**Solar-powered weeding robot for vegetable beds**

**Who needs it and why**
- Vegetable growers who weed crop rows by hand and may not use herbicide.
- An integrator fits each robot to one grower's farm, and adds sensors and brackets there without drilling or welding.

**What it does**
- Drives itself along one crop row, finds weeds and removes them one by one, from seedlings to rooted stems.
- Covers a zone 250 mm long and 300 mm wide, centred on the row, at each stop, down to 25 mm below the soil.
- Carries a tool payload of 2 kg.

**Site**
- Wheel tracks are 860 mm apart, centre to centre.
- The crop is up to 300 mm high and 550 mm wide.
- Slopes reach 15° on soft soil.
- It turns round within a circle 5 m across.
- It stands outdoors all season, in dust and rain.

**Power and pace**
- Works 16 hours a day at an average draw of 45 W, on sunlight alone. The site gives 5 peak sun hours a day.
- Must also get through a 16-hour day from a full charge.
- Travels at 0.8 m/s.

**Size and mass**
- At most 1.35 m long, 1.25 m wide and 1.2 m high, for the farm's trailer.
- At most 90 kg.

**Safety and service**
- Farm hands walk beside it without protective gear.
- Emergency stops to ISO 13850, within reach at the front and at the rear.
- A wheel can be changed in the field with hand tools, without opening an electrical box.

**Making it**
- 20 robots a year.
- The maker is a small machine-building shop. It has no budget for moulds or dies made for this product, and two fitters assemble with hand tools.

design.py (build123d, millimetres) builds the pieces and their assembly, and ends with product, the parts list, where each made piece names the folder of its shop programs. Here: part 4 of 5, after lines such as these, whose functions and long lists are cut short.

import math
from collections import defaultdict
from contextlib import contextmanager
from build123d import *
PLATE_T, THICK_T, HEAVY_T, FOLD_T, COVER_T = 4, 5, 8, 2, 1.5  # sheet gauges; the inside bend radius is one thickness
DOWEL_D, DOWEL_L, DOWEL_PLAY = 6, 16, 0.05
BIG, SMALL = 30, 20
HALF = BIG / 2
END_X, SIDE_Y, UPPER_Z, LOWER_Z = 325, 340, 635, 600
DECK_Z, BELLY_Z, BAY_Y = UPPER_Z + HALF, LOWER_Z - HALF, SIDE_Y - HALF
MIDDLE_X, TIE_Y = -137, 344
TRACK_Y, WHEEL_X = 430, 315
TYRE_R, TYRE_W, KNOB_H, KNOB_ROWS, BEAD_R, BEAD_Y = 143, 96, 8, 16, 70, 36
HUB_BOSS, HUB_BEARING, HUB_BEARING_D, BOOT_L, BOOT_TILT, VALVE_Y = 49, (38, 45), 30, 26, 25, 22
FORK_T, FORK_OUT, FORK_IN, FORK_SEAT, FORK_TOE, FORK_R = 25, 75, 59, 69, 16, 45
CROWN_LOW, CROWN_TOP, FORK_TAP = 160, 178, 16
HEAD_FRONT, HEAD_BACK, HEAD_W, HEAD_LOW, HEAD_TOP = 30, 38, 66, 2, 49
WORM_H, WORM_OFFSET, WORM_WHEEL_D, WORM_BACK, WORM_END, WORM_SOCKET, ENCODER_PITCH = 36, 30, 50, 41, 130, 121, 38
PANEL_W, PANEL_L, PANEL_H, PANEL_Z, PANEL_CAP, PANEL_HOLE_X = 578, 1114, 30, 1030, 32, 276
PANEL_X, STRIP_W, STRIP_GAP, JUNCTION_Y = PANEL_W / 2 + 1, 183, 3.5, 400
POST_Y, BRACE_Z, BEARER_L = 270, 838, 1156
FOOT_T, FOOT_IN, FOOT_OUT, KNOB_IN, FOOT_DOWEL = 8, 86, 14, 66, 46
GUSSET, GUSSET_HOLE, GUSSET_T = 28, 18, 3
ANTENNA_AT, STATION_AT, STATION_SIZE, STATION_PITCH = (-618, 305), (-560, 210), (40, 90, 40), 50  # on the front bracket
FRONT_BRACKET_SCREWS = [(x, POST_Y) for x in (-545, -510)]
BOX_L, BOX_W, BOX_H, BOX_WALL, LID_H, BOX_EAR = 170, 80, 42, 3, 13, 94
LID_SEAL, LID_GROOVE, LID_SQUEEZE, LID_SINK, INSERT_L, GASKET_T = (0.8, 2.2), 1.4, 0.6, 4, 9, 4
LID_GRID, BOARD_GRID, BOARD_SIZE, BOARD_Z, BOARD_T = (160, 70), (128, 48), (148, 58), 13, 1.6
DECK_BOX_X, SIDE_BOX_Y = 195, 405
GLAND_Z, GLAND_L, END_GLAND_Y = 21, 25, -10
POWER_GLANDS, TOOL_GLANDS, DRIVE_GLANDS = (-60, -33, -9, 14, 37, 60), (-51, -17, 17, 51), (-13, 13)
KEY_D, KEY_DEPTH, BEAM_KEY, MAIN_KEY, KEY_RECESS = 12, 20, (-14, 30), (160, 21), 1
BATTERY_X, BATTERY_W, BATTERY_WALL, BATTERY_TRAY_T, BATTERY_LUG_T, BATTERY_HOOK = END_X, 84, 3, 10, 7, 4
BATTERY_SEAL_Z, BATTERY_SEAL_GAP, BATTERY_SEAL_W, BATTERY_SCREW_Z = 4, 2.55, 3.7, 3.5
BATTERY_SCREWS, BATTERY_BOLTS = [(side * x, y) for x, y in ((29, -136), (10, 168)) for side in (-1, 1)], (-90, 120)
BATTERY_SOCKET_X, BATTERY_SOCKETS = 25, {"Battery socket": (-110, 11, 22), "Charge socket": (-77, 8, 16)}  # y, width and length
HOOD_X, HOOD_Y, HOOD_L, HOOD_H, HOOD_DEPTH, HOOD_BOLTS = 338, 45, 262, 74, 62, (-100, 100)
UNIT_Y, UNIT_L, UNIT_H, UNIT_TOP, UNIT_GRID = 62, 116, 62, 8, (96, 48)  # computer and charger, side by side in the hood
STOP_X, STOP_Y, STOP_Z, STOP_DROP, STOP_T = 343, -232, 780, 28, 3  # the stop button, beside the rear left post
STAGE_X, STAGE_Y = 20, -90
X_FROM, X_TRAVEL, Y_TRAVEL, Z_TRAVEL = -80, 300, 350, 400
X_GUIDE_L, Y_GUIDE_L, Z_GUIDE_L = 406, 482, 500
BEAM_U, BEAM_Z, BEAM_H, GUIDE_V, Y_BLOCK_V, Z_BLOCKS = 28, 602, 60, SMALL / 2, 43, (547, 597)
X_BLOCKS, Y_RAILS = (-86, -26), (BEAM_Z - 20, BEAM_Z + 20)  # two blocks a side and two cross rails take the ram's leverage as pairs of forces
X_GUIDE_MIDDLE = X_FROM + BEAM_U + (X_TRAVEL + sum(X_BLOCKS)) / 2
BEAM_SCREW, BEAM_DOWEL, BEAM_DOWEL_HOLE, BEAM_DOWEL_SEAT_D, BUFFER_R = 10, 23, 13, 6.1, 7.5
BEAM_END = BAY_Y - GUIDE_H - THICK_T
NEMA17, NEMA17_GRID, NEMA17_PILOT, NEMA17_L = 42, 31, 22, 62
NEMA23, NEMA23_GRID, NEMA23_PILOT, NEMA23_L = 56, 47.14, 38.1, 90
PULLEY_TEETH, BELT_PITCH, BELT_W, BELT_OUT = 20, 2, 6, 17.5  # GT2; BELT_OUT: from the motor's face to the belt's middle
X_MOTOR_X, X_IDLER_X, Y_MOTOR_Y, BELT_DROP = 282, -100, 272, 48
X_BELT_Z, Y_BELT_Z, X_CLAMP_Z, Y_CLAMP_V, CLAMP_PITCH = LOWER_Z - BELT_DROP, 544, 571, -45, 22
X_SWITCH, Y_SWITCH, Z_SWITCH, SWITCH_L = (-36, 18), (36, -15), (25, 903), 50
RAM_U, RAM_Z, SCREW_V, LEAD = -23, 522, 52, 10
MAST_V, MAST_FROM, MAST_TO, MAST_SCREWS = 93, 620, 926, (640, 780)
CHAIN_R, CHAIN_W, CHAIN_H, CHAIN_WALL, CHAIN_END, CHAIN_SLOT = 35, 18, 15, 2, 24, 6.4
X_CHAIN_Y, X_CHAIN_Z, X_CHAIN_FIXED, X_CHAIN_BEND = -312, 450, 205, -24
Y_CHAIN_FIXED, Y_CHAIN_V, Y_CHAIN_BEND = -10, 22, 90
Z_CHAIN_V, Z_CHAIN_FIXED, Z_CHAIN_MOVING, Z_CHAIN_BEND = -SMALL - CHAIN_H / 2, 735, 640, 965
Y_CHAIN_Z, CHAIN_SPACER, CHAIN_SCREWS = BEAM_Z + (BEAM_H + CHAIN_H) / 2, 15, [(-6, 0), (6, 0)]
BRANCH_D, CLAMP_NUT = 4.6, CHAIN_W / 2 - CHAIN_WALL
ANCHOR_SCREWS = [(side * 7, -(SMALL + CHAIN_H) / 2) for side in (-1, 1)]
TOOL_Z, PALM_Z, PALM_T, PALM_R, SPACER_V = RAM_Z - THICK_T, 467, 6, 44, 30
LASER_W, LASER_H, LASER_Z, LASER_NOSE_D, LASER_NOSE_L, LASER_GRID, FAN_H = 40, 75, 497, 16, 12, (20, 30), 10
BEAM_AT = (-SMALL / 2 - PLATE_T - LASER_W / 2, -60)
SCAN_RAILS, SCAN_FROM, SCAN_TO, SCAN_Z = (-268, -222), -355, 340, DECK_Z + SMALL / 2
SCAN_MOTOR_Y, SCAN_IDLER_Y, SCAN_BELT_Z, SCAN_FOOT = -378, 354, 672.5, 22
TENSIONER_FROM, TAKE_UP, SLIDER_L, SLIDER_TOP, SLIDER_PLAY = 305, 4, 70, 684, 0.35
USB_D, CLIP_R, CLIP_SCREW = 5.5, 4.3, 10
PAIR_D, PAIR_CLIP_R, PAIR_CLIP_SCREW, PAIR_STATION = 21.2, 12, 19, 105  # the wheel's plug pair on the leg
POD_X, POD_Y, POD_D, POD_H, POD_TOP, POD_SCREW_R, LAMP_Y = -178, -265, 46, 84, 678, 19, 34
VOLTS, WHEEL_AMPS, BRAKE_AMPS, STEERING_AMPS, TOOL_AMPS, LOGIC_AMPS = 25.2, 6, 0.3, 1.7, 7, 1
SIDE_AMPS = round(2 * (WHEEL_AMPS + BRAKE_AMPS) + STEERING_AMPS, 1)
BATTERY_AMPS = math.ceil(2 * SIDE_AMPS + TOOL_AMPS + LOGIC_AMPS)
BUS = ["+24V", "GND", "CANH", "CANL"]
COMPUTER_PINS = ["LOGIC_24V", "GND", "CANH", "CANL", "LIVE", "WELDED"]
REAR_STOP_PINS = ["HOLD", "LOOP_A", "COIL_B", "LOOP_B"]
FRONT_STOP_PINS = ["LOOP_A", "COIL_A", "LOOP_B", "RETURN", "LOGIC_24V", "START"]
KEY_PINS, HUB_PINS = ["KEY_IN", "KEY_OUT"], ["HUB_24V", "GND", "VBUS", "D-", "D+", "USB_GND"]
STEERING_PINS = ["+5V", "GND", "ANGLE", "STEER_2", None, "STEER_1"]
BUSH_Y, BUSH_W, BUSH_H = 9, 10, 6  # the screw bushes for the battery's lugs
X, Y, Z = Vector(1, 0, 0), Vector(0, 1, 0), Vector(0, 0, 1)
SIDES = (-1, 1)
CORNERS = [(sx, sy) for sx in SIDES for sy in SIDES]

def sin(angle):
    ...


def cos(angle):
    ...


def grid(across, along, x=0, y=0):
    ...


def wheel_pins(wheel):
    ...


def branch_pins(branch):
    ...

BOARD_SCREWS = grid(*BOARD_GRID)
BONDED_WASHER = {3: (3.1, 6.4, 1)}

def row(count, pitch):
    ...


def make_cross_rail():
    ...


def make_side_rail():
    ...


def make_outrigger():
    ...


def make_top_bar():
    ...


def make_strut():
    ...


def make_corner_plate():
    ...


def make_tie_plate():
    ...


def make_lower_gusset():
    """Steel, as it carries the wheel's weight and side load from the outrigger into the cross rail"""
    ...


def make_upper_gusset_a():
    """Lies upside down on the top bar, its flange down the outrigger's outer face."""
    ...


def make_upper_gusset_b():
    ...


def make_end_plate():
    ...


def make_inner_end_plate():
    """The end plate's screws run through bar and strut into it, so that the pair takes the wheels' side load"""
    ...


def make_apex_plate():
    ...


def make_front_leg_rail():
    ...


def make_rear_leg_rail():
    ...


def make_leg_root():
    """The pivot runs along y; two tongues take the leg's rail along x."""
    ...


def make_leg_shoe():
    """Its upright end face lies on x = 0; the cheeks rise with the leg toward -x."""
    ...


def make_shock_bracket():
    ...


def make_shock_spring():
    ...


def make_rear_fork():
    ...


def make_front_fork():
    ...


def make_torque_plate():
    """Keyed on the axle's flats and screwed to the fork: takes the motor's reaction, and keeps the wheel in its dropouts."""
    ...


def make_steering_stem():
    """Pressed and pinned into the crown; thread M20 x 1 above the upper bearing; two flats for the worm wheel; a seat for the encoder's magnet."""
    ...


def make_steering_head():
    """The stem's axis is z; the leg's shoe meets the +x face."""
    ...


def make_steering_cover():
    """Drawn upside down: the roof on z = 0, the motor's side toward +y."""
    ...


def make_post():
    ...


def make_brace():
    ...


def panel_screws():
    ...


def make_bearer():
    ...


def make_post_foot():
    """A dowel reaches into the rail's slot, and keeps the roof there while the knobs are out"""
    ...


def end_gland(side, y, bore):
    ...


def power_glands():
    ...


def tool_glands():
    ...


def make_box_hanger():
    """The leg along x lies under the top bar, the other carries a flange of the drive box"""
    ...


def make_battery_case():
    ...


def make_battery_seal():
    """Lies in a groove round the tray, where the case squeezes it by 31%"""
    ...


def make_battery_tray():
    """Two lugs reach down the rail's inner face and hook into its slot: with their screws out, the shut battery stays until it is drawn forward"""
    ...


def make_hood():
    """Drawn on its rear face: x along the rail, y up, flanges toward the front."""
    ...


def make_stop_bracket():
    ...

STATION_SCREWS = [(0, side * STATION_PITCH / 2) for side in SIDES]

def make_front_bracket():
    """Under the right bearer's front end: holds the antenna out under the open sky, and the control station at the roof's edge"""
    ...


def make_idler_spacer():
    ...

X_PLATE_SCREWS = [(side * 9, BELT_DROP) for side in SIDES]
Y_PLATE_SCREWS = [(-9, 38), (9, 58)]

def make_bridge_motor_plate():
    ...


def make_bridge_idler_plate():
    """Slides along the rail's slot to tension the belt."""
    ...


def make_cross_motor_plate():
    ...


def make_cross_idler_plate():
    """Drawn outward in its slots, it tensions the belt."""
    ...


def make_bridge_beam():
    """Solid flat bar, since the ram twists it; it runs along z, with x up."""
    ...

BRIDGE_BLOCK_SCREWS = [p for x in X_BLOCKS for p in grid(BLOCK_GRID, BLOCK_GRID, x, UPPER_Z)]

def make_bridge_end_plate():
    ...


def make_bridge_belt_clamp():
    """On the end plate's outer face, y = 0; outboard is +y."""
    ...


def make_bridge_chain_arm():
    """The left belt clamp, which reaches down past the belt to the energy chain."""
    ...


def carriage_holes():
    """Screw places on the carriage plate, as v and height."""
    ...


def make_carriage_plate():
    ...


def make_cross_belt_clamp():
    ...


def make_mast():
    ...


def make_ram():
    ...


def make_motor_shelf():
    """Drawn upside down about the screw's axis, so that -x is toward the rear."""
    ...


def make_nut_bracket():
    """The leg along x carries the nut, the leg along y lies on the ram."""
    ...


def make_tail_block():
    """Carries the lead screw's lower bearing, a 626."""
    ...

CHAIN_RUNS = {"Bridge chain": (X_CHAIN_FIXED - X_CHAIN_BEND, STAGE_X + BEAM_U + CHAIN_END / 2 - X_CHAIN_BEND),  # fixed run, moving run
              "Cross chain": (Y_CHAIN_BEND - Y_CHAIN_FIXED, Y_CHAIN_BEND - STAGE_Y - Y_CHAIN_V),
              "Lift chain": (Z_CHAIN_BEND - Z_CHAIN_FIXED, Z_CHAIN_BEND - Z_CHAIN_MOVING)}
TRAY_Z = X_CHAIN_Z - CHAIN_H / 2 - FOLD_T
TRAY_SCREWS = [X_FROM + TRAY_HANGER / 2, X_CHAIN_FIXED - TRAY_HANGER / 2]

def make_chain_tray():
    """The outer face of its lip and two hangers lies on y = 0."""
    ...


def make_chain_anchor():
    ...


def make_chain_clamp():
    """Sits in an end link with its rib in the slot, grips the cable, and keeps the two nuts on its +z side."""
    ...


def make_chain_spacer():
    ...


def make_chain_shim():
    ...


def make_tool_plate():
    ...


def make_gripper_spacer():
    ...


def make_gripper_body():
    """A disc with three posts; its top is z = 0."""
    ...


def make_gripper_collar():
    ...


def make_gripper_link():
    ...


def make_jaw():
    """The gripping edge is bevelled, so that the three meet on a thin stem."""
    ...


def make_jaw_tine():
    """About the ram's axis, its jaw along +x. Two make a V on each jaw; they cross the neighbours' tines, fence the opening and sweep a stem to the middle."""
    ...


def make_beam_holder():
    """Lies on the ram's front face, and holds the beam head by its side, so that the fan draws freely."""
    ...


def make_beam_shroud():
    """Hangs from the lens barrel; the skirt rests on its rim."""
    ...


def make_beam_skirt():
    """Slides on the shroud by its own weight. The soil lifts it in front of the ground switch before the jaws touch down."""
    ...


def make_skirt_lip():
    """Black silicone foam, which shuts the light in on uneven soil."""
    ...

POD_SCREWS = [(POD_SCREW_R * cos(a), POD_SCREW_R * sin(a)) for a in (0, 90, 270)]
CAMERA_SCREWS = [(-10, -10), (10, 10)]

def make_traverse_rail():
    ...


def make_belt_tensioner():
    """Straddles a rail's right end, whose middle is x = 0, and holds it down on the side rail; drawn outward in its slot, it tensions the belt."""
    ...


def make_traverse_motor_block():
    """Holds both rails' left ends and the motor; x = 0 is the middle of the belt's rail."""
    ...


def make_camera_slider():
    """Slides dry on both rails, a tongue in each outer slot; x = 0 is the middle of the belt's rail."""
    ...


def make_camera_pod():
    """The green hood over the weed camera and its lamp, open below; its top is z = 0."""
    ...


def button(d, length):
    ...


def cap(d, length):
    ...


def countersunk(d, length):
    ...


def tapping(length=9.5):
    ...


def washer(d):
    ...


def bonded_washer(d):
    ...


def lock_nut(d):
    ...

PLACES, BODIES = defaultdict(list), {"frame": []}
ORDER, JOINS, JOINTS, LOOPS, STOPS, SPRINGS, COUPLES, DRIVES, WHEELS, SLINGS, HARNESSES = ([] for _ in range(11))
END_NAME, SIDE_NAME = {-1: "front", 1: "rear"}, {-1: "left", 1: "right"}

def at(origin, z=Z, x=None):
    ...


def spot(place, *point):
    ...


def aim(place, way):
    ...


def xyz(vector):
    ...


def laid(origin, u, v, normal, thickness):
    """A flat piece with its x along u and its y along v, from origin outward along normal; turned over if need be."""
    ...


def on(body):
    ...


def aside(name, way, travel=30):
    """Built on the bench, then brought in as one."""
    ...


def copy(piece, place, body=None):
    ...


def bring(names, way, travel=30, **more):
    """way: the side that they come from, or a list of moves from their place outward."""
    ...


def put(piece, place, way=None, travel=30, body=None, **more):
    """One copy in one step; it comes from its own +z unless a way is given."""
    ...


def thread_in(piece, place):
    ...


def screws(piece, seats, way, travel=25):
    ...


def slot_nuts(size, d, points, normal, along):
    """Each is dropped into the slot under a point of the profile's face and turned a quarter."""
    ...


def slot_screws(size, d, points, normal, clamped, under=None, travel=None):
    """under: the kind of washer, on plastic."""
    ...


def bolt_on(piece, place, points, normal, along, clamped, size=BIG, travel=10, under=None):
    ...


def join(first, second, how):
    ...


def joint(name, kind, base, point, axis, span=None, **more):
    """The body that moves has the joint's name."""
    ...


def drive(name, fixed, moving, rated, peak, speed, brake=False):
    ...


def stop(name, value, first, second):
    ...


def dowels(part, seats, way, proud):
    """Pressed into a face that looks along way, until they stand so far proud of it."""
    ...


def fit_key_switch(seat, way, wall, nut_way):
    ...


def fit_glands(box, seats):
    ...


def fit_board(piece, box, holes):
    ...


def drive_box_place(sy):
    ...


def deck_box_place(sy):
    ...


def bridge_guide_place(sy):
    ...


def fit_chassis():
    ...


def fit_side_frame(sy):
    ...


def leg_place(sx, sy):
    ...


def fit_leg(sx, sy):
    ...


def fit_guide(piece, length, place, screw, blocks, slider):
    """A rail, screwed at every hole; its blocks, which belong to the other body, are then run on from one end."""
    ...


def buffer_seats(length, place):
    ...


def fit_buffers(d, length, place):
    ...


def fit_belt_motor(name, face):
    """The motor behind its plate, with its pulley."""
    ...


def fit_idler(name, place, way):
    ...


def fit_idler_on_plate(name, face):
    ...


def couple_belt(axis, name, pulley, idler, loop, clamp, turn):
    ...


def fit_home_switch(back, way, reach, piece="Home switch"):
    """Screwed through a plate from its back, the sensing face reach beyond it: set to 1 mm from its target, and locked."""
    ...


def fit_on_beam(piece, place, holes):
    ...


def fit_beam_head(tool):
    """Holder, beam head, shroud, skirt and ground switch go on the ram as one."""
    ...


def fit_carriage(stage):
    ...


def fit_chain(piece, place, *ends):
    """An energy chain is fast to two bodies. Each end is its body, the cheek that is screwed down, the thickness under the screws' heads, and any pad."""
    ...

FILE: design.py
def fit_stage():
    stage, beam_x = Pos(STAGE_X, STAGE_Y, 0), STAGE_X + BEAM_U
    x_range = [X_FROM - STAGE_X, X_FROM + X_TRAVEL - STAGE_X]
    y_range = [side * Y_TRAVEL / 2 - STAGE_Y - GUIDE_V for side in SIDES]
    joint("bridge", "slide", "frame", (beam_x + sum(X_BLOCKS) / 2, BAY_Y - 6, UPPER_Z), X, x_range)
    joint("cross", "slide", "bridge", (STAGE_X + 12, STAGE_Y, BEAM_Z), Y, y_range)
    bolt_on("Chain tray", Pos(0, -BAY_Y, TRAY_Z), [(x, -BAY_Y, LOWER_Z) for x in TRAY_SCREWS], Y, X, FOLD_T)
    for sy in SIDES:
        seat = bridge_guide_place(sy)
        slot_nuts(BIG, 6, buffer_seats(X_GUIDE_L, seat), -Y * sy, X)
        blocks = fit_guide("Bridge guide rail", X_GUIDE_L, seat, 10, [beam_x + x - X_GUIDE_MIDDLE for x in X_BLOCKS], "bridge")
        buffers = fit_buffers(6, X_GUIDE_L, seat)
    for value, block, buffer in zip(x_range, blocks, buffers):
        stop("bridge", value, block, buffer)

    back, clamps = beam_x + SMALL / 2, {}
    with on("bridge"):
        with aside("bridge", [X * 50, Z * 150]):
            beam = put("Bridge beam", at((beam_x, -BEAM_END, BEAM_Z), Y, Z))
            for z in Y_RAILS[::-1]:
                seat = at((beam_x - SMALL / 2, 0, z), -X, Y)
                blocks = fit_guide("Cross guide rail", Y_GUIDE_L, seat, 10, [STAGE_Y + GUIDE_V + side * Y_BLOCK_V for side in SIDES], "cross")
            buffers = fit_buffers(5, Y_GUIDE_L, seat)
            for value, block, buffer in zip(y_range, blocks, buffers):
                stop("cross", value, block, buffer)
            for sy, piece in zip(SIDES, ("Cross motor plate", "Cross idler plate")):
                dowels(beam, [(beam_x, sy * BEAM_END, BEAM_Z + side * BEAM_DOWEL) for side in SIDES], Y * sy, THICK_T - 0.2)
                put("Bridge end plate", laid((beam_x, sy * BEAM_END, 0), X, Z, Y * sy, THICK_T), Y * sy)
                screws(button(6, 20), [(beam_x, sy * (BEAM_END + THICK_T), BEAM_Z + side * BEAM_SCREW) for side in SIDES], Y * sy)
                fit_on_beam(piece, at((back, sy * Y_MOTOR_Y, Y_BELT_Z), X, Y), Y_PLATE_SCREWS)
            case, shaft, pulley = fit_belt_motor("cross motor", at((back + PLATE_T, -Y_MOTOR_Y, Y_BELT_Z), -X, -Z))
            idler = fit_idler_on_plate("cross idler", at((back + PLATE_T, Y_MOTOR_Y, Y_BELT_Z), -X))
            fit_home_switch(Vector(back + PLATE_T, Y_SWITCH[0] - Y_MOTOR_Y, Y_BELT_Z + Y_SWITCH[1]), -X, 36)  # sees the carriage plate
            fit_on_beam("Chain anchor", at((back, Y_CHAIN_FIXED + CHAIN_END / 2, Y_CHAIN_Z), X, Y), ANCHOR_SCREWS)
        for sy, piece in zip(SIDES, ("Bridge chain arm", "Bridge belt clamp")):
            face = at((beam_x, sy * (BEAM_END + THICK_T), 0), Z, X * sy)
            screws(cap(3, 8), [(beam_x + x, sy * BEAM_END, z) for x, z in BRIDGE_BLOCK_SCREWS], -Y * sy)
            clamps[sy] = put(piece, face, -Z)
            screws(button(3, 8), [spot(face, side * CLAMP_PITCH / 2, 3, X_CLAMP_Z) for side in SIDES], Y * sy)
    with on("cross"):
        with aside("carriage", -X, 40):
            clamp = fit_carriage(stage)
        screws(cap(3, 8), [spot(stage, 0, v, z) for v, z in carriage_holes()["cross blocks"]], -X, 75)
    with on("lift"):
        fit_beam_head(stage * Pos(RAM_U, 0, 0))
    with on("bridge"):
        loop = thread_in("Cross belt", at((back + PLATE_T - BELT_OUT, -Y_MOTOR_Y, Y_BELT_Z), X, Y))
    couple_belt("cross", "cross", pulley, idler, loop, clamp, 1)
    drive("cross", case, shaft, 60, 85, 400)

    for sy in SIDES:
        name, inward = f"{SIDE_NAME[sy]} bridge", -Y * sy
        for piece, x in (("Bridge motor plate", X_MOTOR_X), ("Bridge idler plate", X_IDLER_X)):
            bolt_on(piece, laid((x, sy * BAY_Y, X_BELT_Z), X, Z, inward, PLATE_T), [(x + u, sy * BAY_Y, LOWER_Z) for u, _ in X_PLATE_SCREWS], inward, X, PLATE_T)
        case, shaft, pulley = fit_belt_motor(f"{name} motor", at((X_MOTOR_X, sy * BAY_Y, X_BELT_Z), inward, -Z))
        idler = fit_idler_on_plate(f"{name} idler", at((X_IDLER_X, sy * BAY_Y, X_BELT_Z), inward))
        fit_home_switch(Vector(X_MOTOR_X + X_SWITCH[0], sy * BAY_Y, X_BELT_Z + X_SWITCH[1]), inward, 7.5)  # sees the belt clamp's rear screw
        loop = thread_in("Bridge belt", at((X_IDLER_X, sy * (BAY_Y - BELT_OUT), X_BELT_Z), Y, X))
        couple_belt("bridge", name, pulley, idler, loop, clamps[sy], -sy)
    drive("bridge", case, shaft, 60, 85, 400)

    fit_chain("Bridge chain", at((X_CHAIN_BEND, X_CHAIN_Y, X_CHAIN_Z + CHAIN_R), Y, -X), ("frame", -1, 2 * FOLD_T, "Chain shim"), ("bridge", 1, PLATE_T))
    with on("bridge"):
        fit_chain("Cross chain", at((back - CHAIN_W / 2, Y_CHAIN_BEND, Y_CHAIN_Z + CHAIN_R), X, Y), ("bridge", 1, PLATE_T), ("cross", -1, THICK_T + CHAIN_SPACER, "Chain spacer"))
    with on("cross"):
        fit_chain("Lift chain", stage * at((-CHAIN_SPACER - CHAIN_W / 2, Z_CHAIN_V - CHAIN_R, Z_CHAIN_BEND), -X, Z),
                  ("cross", -1, THICK_T + CHAIN_SPACER, "Chain spacer"), ("lift", 1, PLATE_T))


def fit_camera_traverse():
    belt_x, pod = SCAN_RAILS[1], Pos(POD_X, POD_Y, POD_TOP)
    for x in SCAN_RAILS:
        put("Traverse rail", at((x, SCAN_FROM, SCAN_Z), Y), Z)
    with on("camera"):
        slider = put("Camera slider", Pos(belt_x, POD_Y, DECK_Z), -Y, 130)
        with aside("camera pod", -Z, 30):
            put("Camera pod", pod)
            put("Weed camera", pod * Pos(0, 0, -3), -Z, 90)
            screws(cap(3, 8), [spot(pod, x, y, 0) for x, y in CAMERA_SCREWS], Z)
        screws(tapping(), [spot(pod, x, y, 3) for x, y in POD_SCREWS], Z)
    for piece, x in (("Traverse motor block", belt_x), ("Belt tensioner", SCAN_RAILS[0]), ("Belt tensioner", belt_x)):
        if piece == "Belt tensioner":
            flanks, feet = [((x + SMALL / 2, TENSIONER_FROM + 14, SCAN_Z), X)], [(x - SCAN_FOOT, SIDE_Y, DECK_Z)]
        else:
            flanks = [((u + side * SMALL / 2, 7 - SIDE_Y, SCAN_Z), X * side) for u, side in zip(SCAN_RAILS, SIDES)]
            feet = [(u + side * SCAN_FOOT, -SIDE_Y, DECK_Z) for u, side in zip(SCAN_RAILS, SIDES)]
        for point, way in flanks:
            slot_nuts(SMALL, 5, [point], way, Y)
        slot_nuts(BIG, 6, feet, Z, X)
        put(piece, Pos(x, 0, DECK_Z), travel=40)
        for point, way in flanks:
            slot_screws(SMALL, 5, [point], way, 4)
        slot_screws(BIG, 6, feet, Z, THICK_T, washer)
    case, shaft, pulley = fit_belt_motor("camera motor", at((belt_x - BELT_OUT, SCAN_MOTOR_Y, SCAN_BELT_Z), X, Z))
    axle = at((belt_x, SCAN_IDLER_Y, SCAN_BELT_Z), X)
    idler = fit_idler("camera idler", axle, Z)
    put(button(5, 35), axle * Pos(0, 0, SMALL / 2 + 4), travel=40)
    put(lock_nut(5), axle * at((0, 0, -SMALL / 2 - 4), -Z), travel=9)
    loop = thread_in("Camera belt", at((belt_x, SCAN_MOTOR_Y, SCAN_BELT_Z), X, Y))
    span = [SLIDER_L / 2 - BAY_Y - POD_Y, TENSIONER_FROM - SLIDER_L / 2 - POD_Y]
    joint("camera", "slide", "frame", (belt_x, POD_Y, SCAN_Z), Y, span)
    stop("camera", span[0], slider, "Traverse motor block-1")
    stop("camera", span[1], slider, "Belt tensioner-2")
    couple_belt("camera", "camera", pulley, idler, loop, slider, -1)
    drive("camera", case, shaft, 40, 85, 400)  # it has no switch, and homes against the motor block


def hood_place():
    return at((HOOD_X, HOOD_Y, BELLY_Z), -X, -Y)


def unit_place(side):
    return hood_place() * Pos(side * UNIT_Y, -UNIT_TOP - UNIT_H / 2, COVER_T)


def fit_battery():
    battery, lugs = Pos(BATTERY_X, 0, DECK_Z), [(END_X - HALF, y, UPPER_Z) for y in BATTERY_BOLTS]
    slot_nuts(BIG, 6, lugs, -X, Y)
    with aside("battery", [X * (-BATTERY_HOOK - 0.3), Z * 32, X * 100]):
        tray = put("Battery tray", battery)
        join(put("Battery seal", battery * Pos(0, 0, BATTERY_SEAL_Z)), tray, "glue")
        pack = [copy(piece, battery * Pos(0, 0, BATTERY_TRAY_T)) for piece in ("Battery pack", "Battery management board", *BATTERY_SOCKETS)]
        bring(pack, Z, 40)
        for part in pack[1:] + [tray]:  # an elastic bead in the recess round each socket bonds the pack and seals that opening
            join(part, pack[0], "glue")
        with aside("battery case", Z, 140):
            put("Battery case", battery)
            fit_key_switch(spot(battery, BATTERY_W / 2 - KEY_RECESS, *MAIN_KEY), X, BATTERY_WALL - KEY_RECESS, Z * -40)
        for piece, z in ((bonded_washer(3), BATTERY_SCREW_Z), (tapping(19), BATTERY_SCREW_Z - BONDED_WASHER[3][2])):
            screws(piece, [spot(battery, x, y, z) for x, y in BATTERY_SCREWS], -Z)
    slot_screws(BIG, 6, lugs, -X, BATTERY_LUG_T, washer)


def fit_electrics():
    for sy, kind, glands in ((-1, "Tool", tool_glands()), (1, "Power", power_glands())):
        box = deck_box_place(sy)
        bolt_on(f"{kind} box", box, [spot(box, x, y, 0) for x, y in row(2, 2 * BOX_EAR)], Z, X, BOX_WALL, under=washer)
        fit_glands(box, glands)
        fit_board(f"{kind} board", box, BOARD_SCREWS)
    fit_key_switch(spot(deck_box_place(-1), BOX_L / 2, *BEAM_KEY), -X, BOX_WALL, Z * BOX_H)  # arms the beam
    bolt_on("Hood", hood_place(), [(END_X, HOOD_Y + y, BELLY_Z) for y in HOOD_BOLTS], -Z, Y, COVER_T)
    for side, piece in zip(SIDES, ("Solar charger", "Computer")):
        put(piece, unit_place(side), -Z, 80)
        screws(button(4, 8), [spot(unit_place(side), x, y, -COVER_T) for x, y in grid(*UNIT_GRID)], X)
    bolt_on("Row camera", at((-END_X - HALF, 0, UPPER_Z), -X, Y), [(-END_X - HALF, side * 27, UPPER_Z) for side in SIDES], -X, Y, PLATE_T)


def fit_gusset(corner, first, second, first_slot=True):
    """Its legs run from the corner along first and second."""
    legs = [([corner + first * GUSSET_HOLE], second, first), ([corner + second * GUSSET_HOLE], first, second)]
    for points, normal, along in legs[0 if first_slot else 1:]:
        slot_nuts(SMALL, 5, points, normal, along)
    put("Gusset bracket", at(corner, second, first), (first + second).normalized(), 15)
    for points, normal, _ in legs:
        slot_screws(SMALL, 5, points, normal, GUSSET_T, travel=GUSSET + 10)


def fit_roof():
    beam = PANEL_Z - SMALL
    for sx, sy in CORNERS:
        base, inward = Vector(sx * END_X, sy * POST_Y, DECK_Z), -Y * sy
        slot_nuts(BIG, 6, [base + inward * KNOB_IN], Z, Y)
        with aside(f"{END_NAME[sx]} {SIDE_NAME[sy]} post", Z, 40):
            put("Post", at(base + Z * FOOT_T))
            dowels(put("Post foot", at(base, Z, inward), -Z), [base + inward * FOOT_DOWEL], -Z, DOWEL_L - FOOT_T)
            put(countersunk(5, 20), at(base, -Z))
            fit_gusset(base + Z * FOOT_T + inward * SMALL / 2, inward, Z, False)
        put("Star knob", at(base + inward * KNOB_IN + Z * FOOT_T))
    for side in SIDES:
        put("Brace", at((side * END_X, SMALL / 2 - POST_Y, BRACE_Z), Y), X * side)
        put("Bearer", at((-BEARER_L / 2, side * POST_Y, PANEL_Z - SMALL / 2), X, Z), Z)
    for sx, sy in CORNERS:
        fit_gusset(Vector(sx * END_X, sy * (POST_Y - SMALL / 2), BRACE_Z + SMALL / 2), -Y * sy, Z)
        fit_gusset(Vector(sx * (END_X - SMALL / 2), sy * POST_Y, beam), -X * sx, -Z)
    bolt_on("Cable clip", at((SMALL / 2 - END_X, 0, BRACE_Z), X, Y), [(SMALL / 2 - END_X, CLIP_SCREW, BRACE_Z)], X, Y, 2, SMALL)
    face = STOP_Y - STOP_DROP  # the rear left post's inner face
    bolt_on("Stop bracket", at((STOP_X, face, STOP_Z), -X, -Z), [(END_X, face, STOP_Z + side * 10) for side in SIDES], Y, Z, STOP_T, SMALL)
    put("Stop button", at((STOP_X, STOP_Y, STOP_Z), X), travel=35)
    put("Gland nut", at((STOP_X - STOP_T, STOP_Y, STOP_Z), -X), travel=32)
    for side in SIDES:
        panel = Pos(side * PANEL_X, 0, PANEL_Z)
        parts = [copy(piece, panel) for piece in ("Panel frame", "Panel laminate", "Panel seal", "Junction box")]
        parts += [copy("Cell strip", panel * Pos(k * (STRIP_W + STRIP_GAP), 0)) for k in (-1, 0, 1)]
        parts += [copy("Panel corner cap", panel * at((i * PANEL_W / 2, j * PANEL_L / 2, 0), Z, -X * i if i == j else -Y * j)) for i, j in CORNERS]
        bring(parts, Z, 50)
        for part in parts[2:]:
            join(part, parts[0 if "cap" in part else 1], "glue")
    screws(button(5, 30), [(x, side * POST_Y, beam) for x in panel_screws() for side in SIDES], -Z, 32)


def station_place():
    return Pos(*STATION_AT, PANEL_Z - SMALL - PLATE_T)


def fit_front_bracket():
    top, station = PANEL_Z - SMALL, station_place()
    seats = [(x, y, top) for x, y in FRONT_BRACKET_SCREWS]
    slot_nuts(SMALL, 5, seats, -Z, X)
    with aside("front bracket", -Z):
        put("Front bracket", Pos(0, 0, top - PLATE_T))
        buttons = [copy(piece, station * at((-STATION_SIZE[0] / 2, y, -STATION_SIZE[2] / 2), -X)) for piece, (_, y) in zip(("Station stop button", "Start button"), STATION_SCREWS)]
        bring([copy("Control station", station)] + buttons, -Z)
        screws(button(5, 12), [spot(station, x, y, PLATE_T) for x, y in STATION_SCREWS], Z)
        put("Satellite antenna", Pos(*ANTENNA_AT, top))
    slot_screws(SMALL, 5, seats, -Z, PLATE_T)


def shut_boxes():
    for box in [place(sy) for place in (drive_box_place, deck_box_place) for sy in SIDES]:
        bring([copy(piece, box * Pos(0, 0, BOX_H)) for piece in ("Box lid", "Box gasket")], aim(box, Z))
        screws(cap(3, 16), [spot(box, x, y, BOX_H + LID_H - LID_SINK) for x, y in grid(*LID_GRID)], aim(box, Z))


def fit_robot():
    fit_chassis()
    for sy in SIDES:
        fit_side_frame(sy)
    for sx, sy in CORNERS:
        fit_leg(sx, sy)
    fit_camera_traverse()
    fit_stage()
    fit_battery()
    fit_electrics()
    fit_roof()
    fit_front_bracket()
    shut_boxes()


def copies(name, piece):
    return [place * piece for place in PLACES[name]]


# ---------------------------------------------------------------- wiring
#
# Rails, all 25.2 V: two panels in series, 40 V 6 A -> charger -> the battery's charge socket (fuse 15 A), which also takes a mains charger.
#   The main key switches the pack's protection board, and with it both sockets. Battery socket (fuse 50 A) -> power board, 37 A without end.
#   On with the key: the computer (3 A), which feeds the row camera's hub with 24 V; the hub makes 5 V for weed camera and receiver.
#   Behind two 80 A relays in series: left and right drive board (fuses 25 A; 14.3 A, 28 A for seconds) and the tool board (10 A).
# Stop circuit, in hardware: each stop button opens both ends of the relays' coils. The start button charges the drives' capacitors through
#   a resistor, then the relays pull in and hold themselves. A welded contact blocks the next start. The computer only reads the state.
# Drive board, one a side: two hub motors (6 A, 12 A peak), each by one cable with its Hall sensors and its spring brake (fuse 1 A), which
#   shuts without current; the steering motor (2.9 A peak) and its absolute encoder by the steering harness.
# Tool board: a fused CAN branch to each of: both bridge motors; the camera motor; cross motor, lift motor with brake, gripper and
#   beam head in a row. Each of these units holds its own driver, and the home switches plug into their motors.
# Beam: pin 5 is only looped through the drives, and enables the beam head alone; beam key, tilt switch and the tool board's output lie in series in it.
#   The ground switch on the head's interlock socket blocks the diode's driver until the soil has pushed the skirt up. Only then does a CAN command fire it.

# Kind, diameter, and each core's colour and amps
WHEEL_CABLE = ("3x1.3 + 7x0.25 robot cable", 7, [(f"{colour} 0.25 mm2", 0.02) for colour in ("red", "white", "grey", "violet", "black")]
               + [("yellow 1.3 mm2", WHEEL_AMPS), ("orange 0.25 mm2", BRAKE_AMPS), ("green 1.3 mm2", WHEEL_AMPS), ("brown 0.25 mm2", BRAKE_AMPS), ("blue 1.3 mm2", WHEEL_AMPS)])
BRANCH_CABLE = ("2x0.5 + 3x0.14 twisted chain cable", BRANCH_D, [("brown 0.5 mm2", 3.2), ("blue 0.5 mm2", 3.2)] + [(f"{colour} 0.14 mm2", 0.1) for colour in ("white", "black", "grey")])
PANEL_CABLE = ("2x1.5 outdoor cable", 7.6, [("red", 6), ("black", 6)])
COMPUTER_CABLE = ("3x2x0.25 twisted cable", 6.8, [("red", 1), ("black", 1)] + [(colour, 0.1) for colour in ("yellow", "green", "brown", "white")])
REAR_STOP_CABLE = ("4x0.34 cable", 5.2, [(colour, 0.2) for colour in ("brown", "white", "blue", "black")])
FRONT_STOP_CABLE = ("6x0.34 cable", 6, [(colour, 0.2) for colour in ("white", "brown", "green", "yellow", "grey", "pink")])
HUB_CABLE = ("2x0.34 + 4x0.14 screened twisted cable", 6.5, [("brown 0.34 mm2", 0.3), ("blue 0.34 mm2", 0.3)] + [(f"{colour} 0.14 mm2", 0.05) for colour in ("red", "white", "green", "black")])
CAN_PAIR = [("yellow 0.25 mm2", 0.1), ("green 0.25 mm2", 0.1)]
SIDE_CABLE = ("2x4 + twisted pair silicone cable", 9.8, [("red 4 mm2", SIDE_AMPS), ("black 4 mm2", SIDE_AMPS)] + CAN_PAIR)
TOOL_CABLE = ("2x2.5 + twisted pair cable", 8, [("red 2.5 mm2", TOOL_AMPS), ("black 2.5 mm2", TOOL_AMPS)] + CAN_PAIR)
STEERING_CABLE = ("5x0.34 cable", 5, [(colour, 0.02) for colour in ("red", "black", "white")] + [("green", 1.7), ("yellow", 1.7)])
SWITCH_CABLE = ("3x0.14 cable", 3.5, [("brown", 0.02), ("blue", 0.02), ("black", 0.01)])
CAP_DEPTH, CAP_HALF = NEMA17_L - 7, (NEMA17 - 1) / 2  # where a belt motor's driver has its sockets


def harness(name, ends, holds, runs, **conductors):
    runs = [run if isinstance(run, dict) else route(*run)["via"] for run in runs]
    HARNESSES.append({"name": name, "after": "Panel frame-2", "ends": ends, "holds": holds, "runs": runs, **conductors})


def route(*steps, **more):
    return {"via": [xyz(step) if isinstance(step, (tuple, Vector)) else step for step in steps], **more}


def socket(board, number):
    return {"board": board, "ref": f"J{number}", "fitted_in_place": True, "keyed": "each faces its own gland"}


def end(unit, kind, point, out, row=X, **more):
    return {"on": unit, "by": kind, "at": xyz(point), "out": xyz(out), "row": xyz(row), **more}


def tie(bar, point, along):
    return {"tie": bar, "at": xyz(point), "along": xyz(Vector(along).normalized())}


def tie_base(bar, point, along):
    return {"by": "tape", "on": bar, "at": xyz(point), "along": xyz(along)}


def breakout(point, along):
    return {"at": xyz(point), "along": xyz(Vector(along).normalized())}


def nearest(piece, point):
    """The copy of a piece, of whatever size, whose origin lies nearest to a point."""
    return min(((place.position - Vector(point)).length, f"{name}-{number}") for name, places in PLACES.items() if name.rstrip(" 0123456789") == piece
               for number, place in enumerate(places, 1))[1]


def gland(box, seat, way):
    point, along = spot(box, *seat), aim(box, way)
    return {"by": nearest("Cable gland", point), "at": xyz(point + along * (GLAND_L - 8) / 2), "along": xyz(along)}


def deck_gland(sy, x):
    return gland(deck_box_place(sy), (x, BOX_W / 2, GLAND_Z), Y)


def drive_gland(sx, sy, upper):
    return gland(drive_box_place(sy), (-sx * sy * BOX_L / 2, DRIVE_GLANDS[upper], GLAND_Z), -X * sx * sy)


def cable(sort, first, second, nets):
    """nets: by the first end's pins; one that has none takes no core."""
    kind, d, cores = sort
    used = [(net, str(pin)) for pin, net in enumerate(nets, 1) if net]
    return {"kind": kind, "d": d, "from": first, "to": second, "cores": [[*start, str(k), *core] for k, (start, core) in enumerate(zip(used, cores), 1)]}


def usb_cable(first, second, d, amps):
    return {"kind": "USB robot cable", "d": d, "from": first, "to": second, "amps": amps}


def hood_socket(piece, kind, along, deep, **more):
    """In the underside of the computer or the charger."""
    return end(f"{piece}-1", kind, spot(PLACES[piece][0], along, -UNIT_H / 2, deep), -Z, Y, **more)


def pack_plug(piece, kind):
    return end(f"{piece}-1", kind, (BATTERY_X + BATTERY_SOCKET_X, BATTERY_SOCKETS[piece][0], DECK_Z - 12), -Z, Y)


def hub_socket(kind, way, reach):
    return end("Row camera-1", kind, Vector(-END_X - HALF - 16, 0, UPPER_Z) + way * reach, way, keyed="the two ports are alike")


def bus_plug(unit, point, out):
    return end(unit, "M8 5", point, out, Y if abs(out.Y) < 0.5 else X, keyed="pins on the inlet, sockets on the outlet")


def left_bridge_plug(x):
    return bus_plug("Belt motor-3", (X_MOTOR_X + x, -BAY_Y - CAP_DEPTH, X_BELT_Z - CAP_HALF), -Z)


def wire_main():
    """From the power box round the right rear corner, and slung under the hood to the left side."""
    names = ("right", "left", "tools", "minus", "plus", "computer")
    ends = {f"{name} out": socket("Power board-1", n) for n, name in enumerate(names + ("stop",), 1)}
    for name, x in zip(names[3:5], POWER_GLANDS[3:5]):
        ends[f"{name} out"] = end("Power board-1", "ring M4", spot(deck_box_place(1), x, BUSH_Y, BOARD_Z + BOARD_T + BUSH_H), Y, Z, fitted_in_place=True)
    ends.update({"right": socket("Drive board-2", 1), "left": socket("Drive board-1", 1), "tools": socket("Tool board-1", 1),
                 "battery": pack_plug("Battery socket", "XT90"), "charge": pack_plug("Charge socket", "XT60"),
                 "computer": hood_socket("Computer", "M8 6", -40, 14), "charger": hood_socket("Solar charger", "XT30", 30, 14),
                 "stop": end("Stop button-1", "mould", (STOP_X - 24, STOP_Y, STOP_Z - 7.5), -Z),
                 "left bridge": left_bridge_plug(9), "right bridge": bus_plug("Belt motor-4", (X_MOTOR_X - 9, BAY_Y + NEMA17_L, X_BELT_Z - 9), Y)})
    holds = {f"{name} gland": deck_gland(1, x) for name, x in zip(names, POWER_GLANDS)}
    holds.update({"stop gland": gland(deck_box_place(1), *end_gland(1, END_GLAND_Y, 6)[:2]),
                  "right in": drive_gland(1, 1, False), "left in": drive_gland(1, -1, True), "tools in": deck_gland(-1, TOOL_GLANDS[0]),
                  "right tie": tie("Lower gusset-4", (END_X, TIE_Y, BELLY_Z - HEAVY_T - 11.5), -Y), "left tie": tie("Lower gusset-3", (END_X, -TIE_Y, BELLY_Z - HEAVY_T - 10), -Y),
                  "first": breakout((345, 150, 474), (0, -1, -0.35)), "second": breakout((348, 80, 460), (0, -1, -0.05)), "third": breakout((350, -70, 466), (0, -1, 0.15))})
    runs = [[f"{name} out", length, f"{name} gland"] for name, length in zip(names + ("stop",), (29.1, 29.1, 29.1, 28.6, 28.6, 29.3, 30.8))]
    for k, (name, length) in enumerate(zip(names[:0:-1], (225, 245, 275, 305, 340))):
        x, y = DECK_BOX_X + POWER_GLANDS[-1 - k], 432 + 5 * k
        runs.append([f"{name} gland", length, (x + 28, y, 660), (292, y, 632), (318, y - 22 - 3 * k, 586), "right tie"])
    runs += [["stop gland", 215, (340, 352, 664), (345, 388, 625), (330, 385, 580), "right tie"],
             ["right gland", 325, (152, 440, 655), (186, 422, 630), (192, 385, 605), (182, 385, 562), (146, 420, 538), "right in", 31.6, "right"],
             route("right tie", 225, (333, 250, 530), "first", 72, "second", 151, "third", cover="white ties"),
             ["first", 108, (328, 100, 462), "charger"], ["second", 84, "computer"], ["third", 175, (356, -112, 520), "battery"],
             ["third", 180, (362, -96, 505), (356, -80, 570), "charge"],              ["third", 390, (356, -145, 515), (358, -190, 590), (357, -218, 665), (338, -230, 728), "stop"],
             route("third", 305, (350, -215, 508), (342, -290, 554), "left tie", cover="white ties"),
             ["left tie", 290, (295, -400, 564), (195, -399, 565), (152, -424, 560), "left in", 31.6, "left"],
             ["left tie", 230, (318, -408, 590), (294, -436, 635), (272, -433, 662), "tools in", 29.1, "tools"],
             ["left tie", 170, (322, -392, 545), (316, -398, 490), (298, -386, 480), "left bridge"],
             ["right tie", 165, (329, 405, 549), (302, 446, 544), "right bridge"]]
    cables = [cable(sort, f"{name} out", name, [f"{name.upper()}_24V>+24V"] + BUS[1:]) for name, sort in zip(names, (SIDE_CABLE, SIDE_CABLE, TOOL_CABLE))]
    cables += [cable(COMPUTER_CABLE, "computer out", "computer", COMPUTER_PINS), cable(REAR_STOP_CABLE, "stop out", "stop", REAR_STOP_PINS),
               cable(BRANCH_CABLE, "left bridge", "right bridge", branch_pins("BRIDGE"))]
    wires = [["VBAT", "plus out.1", "battery.1", "6 mm2 silicone red", BATTERY_AMPS], ["GND", "minus out.1", "battery.2", "6 mm2 silicone black", BATTERY_AMPS],
             ["CHARGE", "charger.1", "charge.1", "AWG16 silicone red", 10], ["CHARGE_GND", "charger.2", "charge.2", "AWG16 silicone black", 10]]
    harness("Main loom", ends, holds, runs, cables=cables, wires=wires)


def wire_keys():
    def leads(name, number, target, nets, *run):
        place = PLACES["Key switch"][number - 1]
        ends = {"key": end(f"Key switch-{number}", "lead", spot(place, 0, 0, -KEY_DEPTH), aim(place, -Z), Z), "plug": target}
        harness(name, ends, {}, [["key", *run, "plug"]], wires=[[net, f"key.{k}", f"plug.{k}", "AWG24 orange", 0.02] for k, net in enumerate(nets, 1)])

    leads("Beam key", 2, socket("Tool board-1", 5), KEY_PINS, 36)
    leads("Main key", 1, end("Battery management board-1", "JST XH 2", (BATTERY_X, 50, DECK_Z + BATTERY_TRAY_T + 112), Y), ["PACK_ON", "PACK_COMMON"],
          190, (BATTERY_X, 162, 695), (BATTERY_X, 132, 736), (BATTERY_X, 98, 769))
    HARNESSES[-1]["after"] = "Battery pack-1"


def wire_wheel(sx, sy):
    """The motor's own lead runs up the fork's left arm to a plug pair on the leg, so that a wheel comes off without opening a box."""
    leg, y, r = leg_place(sx, sy), sy * TRACK_Y, WHEEL_CABLE[1] / 2 + 0.3
    axle, (wheel, number) = Vector(sx * WHEEL_X, y, TYRE_R), ("A", 2) if sx > 0 else ("B", 3)
    name, exit_z = f"{END_NAME[sx]} {SIDE_NAME[sy]} wheel".capitalize(), BELLY_Z - BOX_W / 2 + DRIVE_GLANDS[sy > 0]
    yoke, spout = nearest(f"{END_NAME[sx].title()} fork", axle), Vector(-sx * sin(BOOT_TILT), 0, cos(BOOT_TILT))

    def pair(way, other):
        return {"body": f"{END_NAME[sx]} {SIDE_NAME[sy]} leg", "by": "M17 10", "at": xyz(spot(leg, PAIR_STATION, 0, -PAIR_CLIP_SCREW) - Y * (HALF + PAIR_CLIP_R)),
                "out": xyz(aim(leg, way)), "mates": f"{other}.pair"}

    ends = {"board": socket(nearest("Drive board", axle), number), "pair": pair(-X, f"{name} lead")}
    run = ["board", 32.5, "gland", 295 if sy > 0 else 285, (sx * 140, y - 26, exit_z - 8), (sx * 118, y - 46, exit_z - 52), (sx * 50, y - 44, 425), "pair"]
    harness(name, ends, {"gland": drive_gland(sx, sy, sy > 0)}, [run], cables=[cable(WHEEL_CABLE, "board", "pair", wheel_pins(wheel))])
    ends = {"pair": pair(X, name),
            "motor": end(nearest("Hub stator", axle), "mould", axle + spout * BOOT_L - Y * (HUB_BOSS + FORK_IN) / 2, spout, Y, drawn=nearest("Hub boot", axle))}
    holds = {key: tie(yoke, axle + Vector(-sx * (FORK_T / 2 + r), -FORK_IN - 4, z), -Z) for key, z in (("shoulder", 120), ("arm", 75))}
    loop = [180, (262, y - 44, 328)] if sx > 0 else [226, (-245, y - 60, 346), (-294, y - 76, 322)]
    harness(f"{name} lead", ends, holds, [["pair", *loop, "shoulder", 45, "arm", 55, "motor"]], cables=[cable(WHEEL_CABLE, "pair", "motor", wheel_pins(wheel))])


def wire_steering(sy):
    """One cable to the gear motor."""
    middle, r = Vector(-WHEEL_X, sy * TRACK_Y, TYRE_R + CROWN_TOP + HEAD_TOP + WORM_H / 2), WORM_H / 2 + 2
    exit_z, motor = BELLY_Z - BOX_W / 2 + DRIVE_GLANDS[sy < 0], nearest("Steering motor", middle)

    def beside(x, inboard, z):
        return middle + Vector(x, -sy * inboard, z)

    ends = {"board": socket(nearest("Drive board", middle), 4), "motor": end(motor, "M8 5", beside(WORM_OFFSET + r, WORM_SOCKET, 0), X, Y)}
    run = ["board", 31.5, "gland", 290 if sy < 0 else 270, (-132, sy * 403, exit_z), (-150, sy * 360, 480), (-196, sy * 322, 412), "motor"]
    harness(f"{SIDE_NAME[sy]} steering".capitalize(), ends, {"gland": drive_gland(-1, sy, sy < 0)}, [run], cables=[cable(STEERING_CABLE, "board", "motor", STEERING_PINS)])
    ends = {"encoder": end(nearest("Steering encoder", middle), "mould", beside(0, 14, WORM_H / 2 + 7.5), -Y * sy),
            "motor": end(motor, "M5 3", beside(WORM_OFFSET - r, WORM_SOCKET, 0), -X, Y)}
    harness(f"{SIDE_NAME[sy]} encoder".capitalize(), ends, {}, [["encoder", 130, beside(-12, 62, 21), beside(-30, 102, 7), "motor"]],
            cables=[cable(SWITCH_CABLE, "encoder", "motor", STEERING_PINS)])


def wire_branch(name, branch, first, second, holds, *runs):
    harness(name, {"from": first, "to": second}, holds, runs, cables=[cable(BRANCH_CABLE, "from", "to", branch_pins(branch))])


def wire_through_chain(name, piece, first, second, holds, before, after):
    number = 2 * list(CHAIN_RUNS).index(piece)
    for k, key in enumerate(("in", "out"), number):
        place = PLACES["Chain clamp"][k]
        holds[key] = {"by": f"Chain clamp-{k + 1}", "at": xyz(place.position), "along": xyz(aim(place, X))}
    length = round(sum(CHAIN_RUNS[piece]) + math.pi * CHAIN_R - CHAIN_END)
    wire_branch(name, "STAGE", first, second, holds, ["from", *before, "in"], route("in", length, "out", chain=True), ["out", *after, "to"])


def wire_switch(name, switch, unit, point, out, *run, piece="Home switch"):
    place = PLACES[piece][switch - 1]
    ends = {"switch": end(f"{piece}-{switch}", "mould", spot(place, 0, 0, SWITCH_L), aim(place, Z), Z), "unit": end(unit, "M5 3", point, out, X if out.Z else Z)}
    harness(f"{name} switch", ends, {}, [["switch", *run, "unit"]], cables=[cable(SWITCH_CABLE, "switch", "unit", [f"{name} {net}" for net in ("plus", "minus", "signal")])])

def wire_stage():
    r, h = BRANCH_D / 2 + 0.3, CAP_HALF
    wire_branch("Bridge motors", "BRIDGE", socket("Tool board-1", 2), left_bridge_plug(-9), {"gland": deck_gland(-1, TOOL_GLANDS[1])},
                ["from", 29, "gland", 315, (206, -422, 652), (188, -385, 615), (190, -376, 545), (232, -378, 482), "to"])
    wire_branch("Camera motor", "CAMERA", socket("Tool board-1", 4), bus_plug("Belt motor-1", (SCAN_RAILS[1] - BELT_OUT - CAP_DEPTH, SCAN_MOTOR_Y - h, SCAN_BELT_Z), -Y),
                {"gland": deck_gland(-1, TOOL_GLANDS[3]), "rail": tie("Side rail-1", (30, -SIDE_Y - HALF - r, LOWER_Z + 9), -X),
                 "bar": tie("Top bar-1", (-120, 9 - TRACK_Y, LOWER_Z + HALF + r), -X)},
                ["from", 29, "gland", 180, (128, -420, 652), (80, -380, 618), "rail", 168, "bar", 205, (-220, -440, 640), (-275, -452, 668), "to"])

    back = STAGE_X + BEAM_U + SMALL / 2
    cap_x, ram_x, cap_z = back + PLATE_T + CAP_DEPTH, STAGE_X + RAM_U, PALM_Z + 41
    lift, laser = Vector(ram_x, STAGE_Y + SCREW_V, MAST_TO + THICK_T + NEMA23_L - 7), Vector(ram_x, STAGE_Y, LASER_Z) + Vector(BEAM_AT)
    wire_through_chain("Cross motor", "Bridge chain", socket("Tool board-1", 3), bus_plug("Belt motor-2", (cap_x, -Y_MOTOR_Y, Y_BELT_Z - h), -Z),
                       {"gland": deck_gland(-1, TOOL_GLANDS[2])},
                       [29, "gland", 345, (176, -422, 652), (170, -385, 615), (174, -368, 550), (226, -348, 490), (226, -318, 458)], [146, (82, -308, 505), (95, -295, 474)])
    wire_through_chain("Lift motor", "Cross chain", bus_plug("Belt motor-2", (cap_x - 18, -Y_MOTOR_Y, Y_BELT_Z + NEMA17 / 2), Z), bus_plug("Lift encoder-1", lift + Vector(NEMA23 / 2, 6), X),
                       {"beam": tie_base("Bridge beam-1", (back + r, -170, BEAM_Z + 16), Y), "mast": tie("Mast-1", (STAGE_X + r, STAGE_Y + MAST_V, 870), Z)},
                       [128, (88, -248, 620), "beam", 185, (64, -120, 628), (54, -60, 642)], [235, (48, -88, 730), (42, -30, 776), (30, 3, 826), "mast", 180, (44, -4, 935), (74, -22, 990)])
    wire_through_chain("Gripper", "Lift chain", bus_plug("Lift encoder-1", lift + Vector(NEMA23 / 2, -6), X), bus_plug("Gripper actuator-1", (ram_x - h, STAGE_Y + 9, cap_z), -X),
                       {"plate": tie("Carriage plate-1", (STAGE_X + THICK_T + r, STAGE_Y - 35, Z_CHAIN_FIXED + CHAIN_END / 2), (0, -1, -1))},
                       [305, (76, -58, 990), (52, -98, 860), "plate", 125, (22, -155, 716), (4, -180, 712)], [185, (-25, -112, 590), (-72, -90, 535)])
    wire_branch("Beam head", "STAGE", bus_plug("Gripper actuator-1", (ram_x - h, STAGE_Y - 9, cap_z), -X), bus_plug("Beam head-1", laser + Vector(-LASER_W / 2, 0, cap_z - LASER_Z), -X), {},
                ["from", 110, (-108, -124, cap_z), "to"])
    wire_switch("Ground", 1, "Beam head-1", laser + Vector(15, -15), -Z, 120, (44, -166, 449), (22, -180, 448), (-10, -172, 454), piece="Ground switch")
    wire_switch("Cross", 1, "Belt motor-2", (cap_x, h - Y_MOTOR_Y, Y_BELT_Z - 10), Y, 92, (92, -222, 526), (100, -196, 530))
    wire_switch("Lift", 2, "Lift encoder-1", lift + Vector(20, -20), (X - Y).normalized(), 170, (86, -78, 922), (60, -94, 992))
    for n, sy in zip((3, 4), SIDES):
        wire_switch(f"{SIDE_NAME[sy]} bridge".capitalize(), n, f"Belt motor-{n}", (X_MOTOR_X - h, sy * (BAY_Y + CAP_DEPTH), X_BELT_Z - 10), -X,
                    72, (236, sy * 392, 566), (222, sy * 386, 551))


def wire_sensors():
    """The weed camera plugs into the row camera's hub; one cable with USB and 24 V runs back along the left rail. All on sealed M8 plugs."""
    face, flank = -END_X - HALF - 3.5, -SIDE_Y - HALF - 3.5
    harness("Weed camera", {"from": end("Weed camera-1", "M8 4", (POD_X, POD_Y, POD_TOP - 3), Z), "to": hub_socket("M8 4", Z, 14)},
            {"clip": {"by": "Cable clip-1", "at": xyz(spot(PLACES["Cable clip"][0], 0, 0, CLIP_R)), "along": xyz(-Z)}},
            [["from", 510, (-185, -250, 810), (-255, -120, 930), (-305, -15, 900), "clip", 169, "to"]], cables=[usb_cable("from", "to", USB_D, 0.8)])
    harness("Row camera", {"from": hub_socket("M8 8", -Y, 18), "to": hood_socket("Computer", "M8 8", 16, 14)},
            {"front": tie("Cross rail-5", (face, -125, UPPER_Z), -Y), **{f"side {k}": tie_base("Side rail-3", (x, flank, UPPER_Z - 8), X) for k, x in enumerate((-180, -40, 100, 285), 1)}},
            [["from", 79, "front", 412, (-352, -220, 636), (-360, -330, 637), (-338, -376, 634), (-270, -366, 630), "side 1", 140, "side 2", 140, "side 3", 185, "side 4",
              468, (345, -360, 618), (364, -300, 566), (370, -210, 504), (366, -130, 470), (335, -60, 458), "to"]], cables=[cable(HUB_CABLE, "from", "to", HUB_PINS)])


def wire_front():
    """Control station and antenna: down the right front post, then to the power box and to the row camera's hub."""
    r, (depth, _, height) = 4.8, STATION_SIZE
    ends = {"station": end("Control station-1", "M12 8", spot(station_place(), depth / 2 + 3, STATION_PITCH / 2, -height / 2), X, Y), "board": socket("Power board-1", 8),
            "antenna": end("Satellite antenna-1", "mould", PLACES["Satellite antenna"][0].position + Vector(17, 0, 4), X, Z), "hub": hub_socket("M8 4", Y, 18)}
    holds = {"bearer": tie("Bearer-2", (-410, POST_Y, PANEL_Z - SMALL - r), X), "gland": gland(deck_box_place(1), *end_gland(-1, END_GLAND_Y, 6)[:2]),
             "front": tie("Cross rail-5", (-END_X - HALF - 2.5, 125, UPPER_Z), -Y),
             **{f"post {k}": tie("Post-2", (-END_X - SMALL / 2 - r, POST_Y, z), -Z) for k, z in enumerate((930, 810, 730), 1)},
             **{f"side {k}": tie_base("Side rail-4", (x, SIDE_Y + HALF + 3.3, UPPER_Z - 8), X) for k, x in enumerate((-180, -40), 1)}}
    runs = [["station", 108, "bearer", 125, "post 1", 120, "post 2", 80, "post 3", 290, (-334, 305, 670), (-312, 364, 655), (-265, 372, 632), "side 1", 140, "side 2",
             165, (20, 358, 655), "gland", 30.8, "board"],
            ["antenna", 205, (-510, 300, 1010), "bearer"], ["post 3", 205, (-352, 240, 664), (-352, 180, 644), "front", 79, "hub"]]
    harness("Front loom", ends, holds, runs, cables=[cable(FRONT_STOP_CABLE, "board", "station", FRONT_STOP_PINS), usb_cable("antenna", "hub", 4.4, 0.15)])


def wire_panels():
    """The two panels are put in series in the rear junction box."""
    flank = POST_Y + SMALL / 2 + PANEL_CABLE[1] / 2 + 0.3

    def outlet(number, x):
        return end(f"Junction box-{number}", "mould", (x, JUNCTION_Y, PANEL_Z + 12), -Y)

    harness("Front panel", {"from": outlet(1, -PANEL_X), "to": outlet(2, PANEL_X - 20)},
            {f"bearer {k}": tie("Bearer-2", (x, flank, PANEL_Z - SMALL / 2), X) for k, x in enumerate((-205, -75, 55, 185), 1)},
            [["from", 168, "bearer 1", 130, "bearer 2", 130, "bearer 3", 130, "bearer 4", 168, "to"]], cables=[cable(PANEL_CABLE, "from", "to", ["PV link", "PV-"])])
    harness("Rear panel", {"from": outlet(2, PANEL_X + 20), "to": hood_socket("Solar charger", "XT60", -30, 30)},
            {f"post {k}": tie("Post-4", (END_X, flank, z), -Z) for k, z in enumerate((950, 810, 700), 1)},
            [["from", 160, "post 1", 140, "post 2", 110, "post 3", 375, (354, 284, 645), (354, 275, 578), (312, 225, 490), (306, 168, 462), "to"]],
            cables=[cable(PANEL_CABLE, "from", "to", ["PV+", "PV-"])])


def wire_robot():
    wire_main()
    for sx, sy in CORNERS:
        wire_wheel(sx, sy)
    for sy in SIDES:
        wire_steering(sy)
    wire_stage()
    wire_sensors()
    wire_front()
    wire_panels()
    wire_keys()


if __name__ == "__main__":
    fit_robot()
    wire_robot()
    assembly = Compound(children=[
        *copies("Cross rail", make_cross_rail()),  # Cross rail
        *copies("Side rail", make_side_rail()),  # Side rail
        *copies("Outrigger", make_outrigger()),  # Outrigger
        *copies("Top bar", make_top_bar()),  # Top bar
        *copies("Strut", make_strut()),  # Strut
        *copies("Front leg rail", make_front_leg_rail()),  # Front leg rail
        *copies("Rear leg rail", make_rear_leg_rail()),  # Rear leg rail
        *copies("Post", make_post()),  # Post
        *copies("Brace", make_brace()),  # Brace
        *copies("Bearer", make_bearer()),  # Bearer
        *copies("Mast", make_mast()),  # Mast
        *copies("Ram", make_ram()),  # Ram
        *copies("Traverse rail", make_traverse_rail()),  # Traverse rail
        *copies("Nut bracket", make_nut_bracket()),  # Nut bracket
        *copies("Box hanger", make_box_hanger()),  # Box hanger
        *copies("Corner plate", make_corner_plate()),  # Corner plate
        *copies("Tie plate", make_tie_plate()),  # Tie plate
        *copies("Upper gusset A", make_upper_gusset_a()),  # Upper gusset A
        *copies("Upper gusset B", make_upper_gusset_b()),  # Upper gusset B
        *copies("End plate", make_end_plate()),  # End plate
        *copies("Apex plate", make_apex_plate()),  # Apex plate
        *copies("Steering cover", make_steering_cover()),  # Steering cover
        *copies("Stop bracket", make_stop_bracket()),  # Stop bracket
        *copies("Bridge motor plate", make_bridge_motor_plate()),  # Bridge motor plate
        *copies("Bridge idler plate", make_bridge_idler_plate()),  # Bridge idler plate
        *copies("Cross motor plate", make_cross_motor_plate()),  # Cross motor plate
        *copies("Cross idler plate", make_cross_idler_plate()),  # Cross idler plate
        *copies("Bridge end plate", make_bridge_end_plate()),  # Bridge end plate
        *copies("Motor shelf", make_motor_shelf()),  # Motor shelf
        *copies("Chain tray", make_chain_tray()),  # Chain tray
        *copies("Chain anchor", make_chain_anchor()),  # Chain anchor
        *copies("Chain shim", make_chain_shim()),  # Chain shim
        *copies("Tool plate", make_tool_plate()),  # Tool plate
        *copies("Beam holder", make_beam_holder()),  # Beam holder
        *copies("Front bracket", make_front_bracket()),  # Front bracket
        *copies("Carriage plate", make_carriage_plate()),  # Carriage plate
        *copies("Post foot", make_post_foot()),  # Post foot
        *copies("Hood", make_hood()),  # Hood
        *copies("Leg root", make_leg_root()),  # Leg root
        *copies("Leg shoe", make_leg_shoe()),  # Leg shoe
        *copies("Shock bracket", make_shock_bracket()),  # Shock bracket
        *copies("Rear fork", make_rear_fork()),  # Rear fork
        *copies("Steering head", make_steering_head()),  # Steering head
        *copies("Tail block", make_tail_block()),  # Tail block
        *copies("Gripper body", make_gripper_body()),  # Gripper body
        *copies("Gripper spacer", make_gripper_spacer()),  # Gripper spacer
        *copies("Idler spacer", make_idler_spacer()),  # Idler spacer
        *copies("Inner end plate", make_inner_end_plate()),  # Inner end plate
        *copies("Front fork", make_front_fork()),  # Front fork
        *copies("Lower gusset", make_lower_gusset()),  # Lower gusset
        *copies("Beam shroud", make_beam_shroud()),  # Beam shroud
        *copies("Bridge beam", make_bridge_beam()),  # Bridge beam
        *copies("Gripper collar", make_gripper_collar()),  # Gripper collar
        *copies("Gripper link", make_gripper_link()),  # Gripper link
        *copies("Beam skirt", make_beam_skirt()),  # Beam skirt
        *copies("Steering stem", make_steering_stem()),  # Steering stem
        *copies("Jaw", make_jaw()),  # Jaw
        *copies("Jaw tine", make_jaw_tine()),  # Jaw tine
        *copies("Torque plate", make_torque_plate()),  # Torque plate
        *copies("Shock spring", make_shock_spring()),  # Shock spring
        *copies("Camera pod", make_camera_pod()),  # Camera pod
        *copies("Battery case", make_battery_case()),  # Battery case
        *copies("Battery tray", make_battery_tray()),  # Battery tray
        *copies("Bridge belt clamp", make_bridge_belt_clamp()),  # Bridge belt clamp
        *copies("Bridge chain arm", make_bridge_chain_arm()),  # Bridge chain arm
        *copies("Cross belt clamp", make_cross_belt_clamp()),  # Cross belt clamp
        *copies("Chain spacer", make_chain_spacer()),  # Chain spacer
        *copies("Chain clamp", make_chain_clamp()),  # Chain clamp
        *copies("Belt tensioner", make_belt_tensioner()),  # Belt tensioner
        *copies("Traverse motor block", make_traverse_motor_block()),  # Traverse motor block
        *copies("Camera slider", make_camera_slider()),  # Camera slider
        *copies("Skirt lip", make_skirt_lip()),  # Skirt lip
        *copies("Battery seal", make_battery_seal()),  # Battery seal
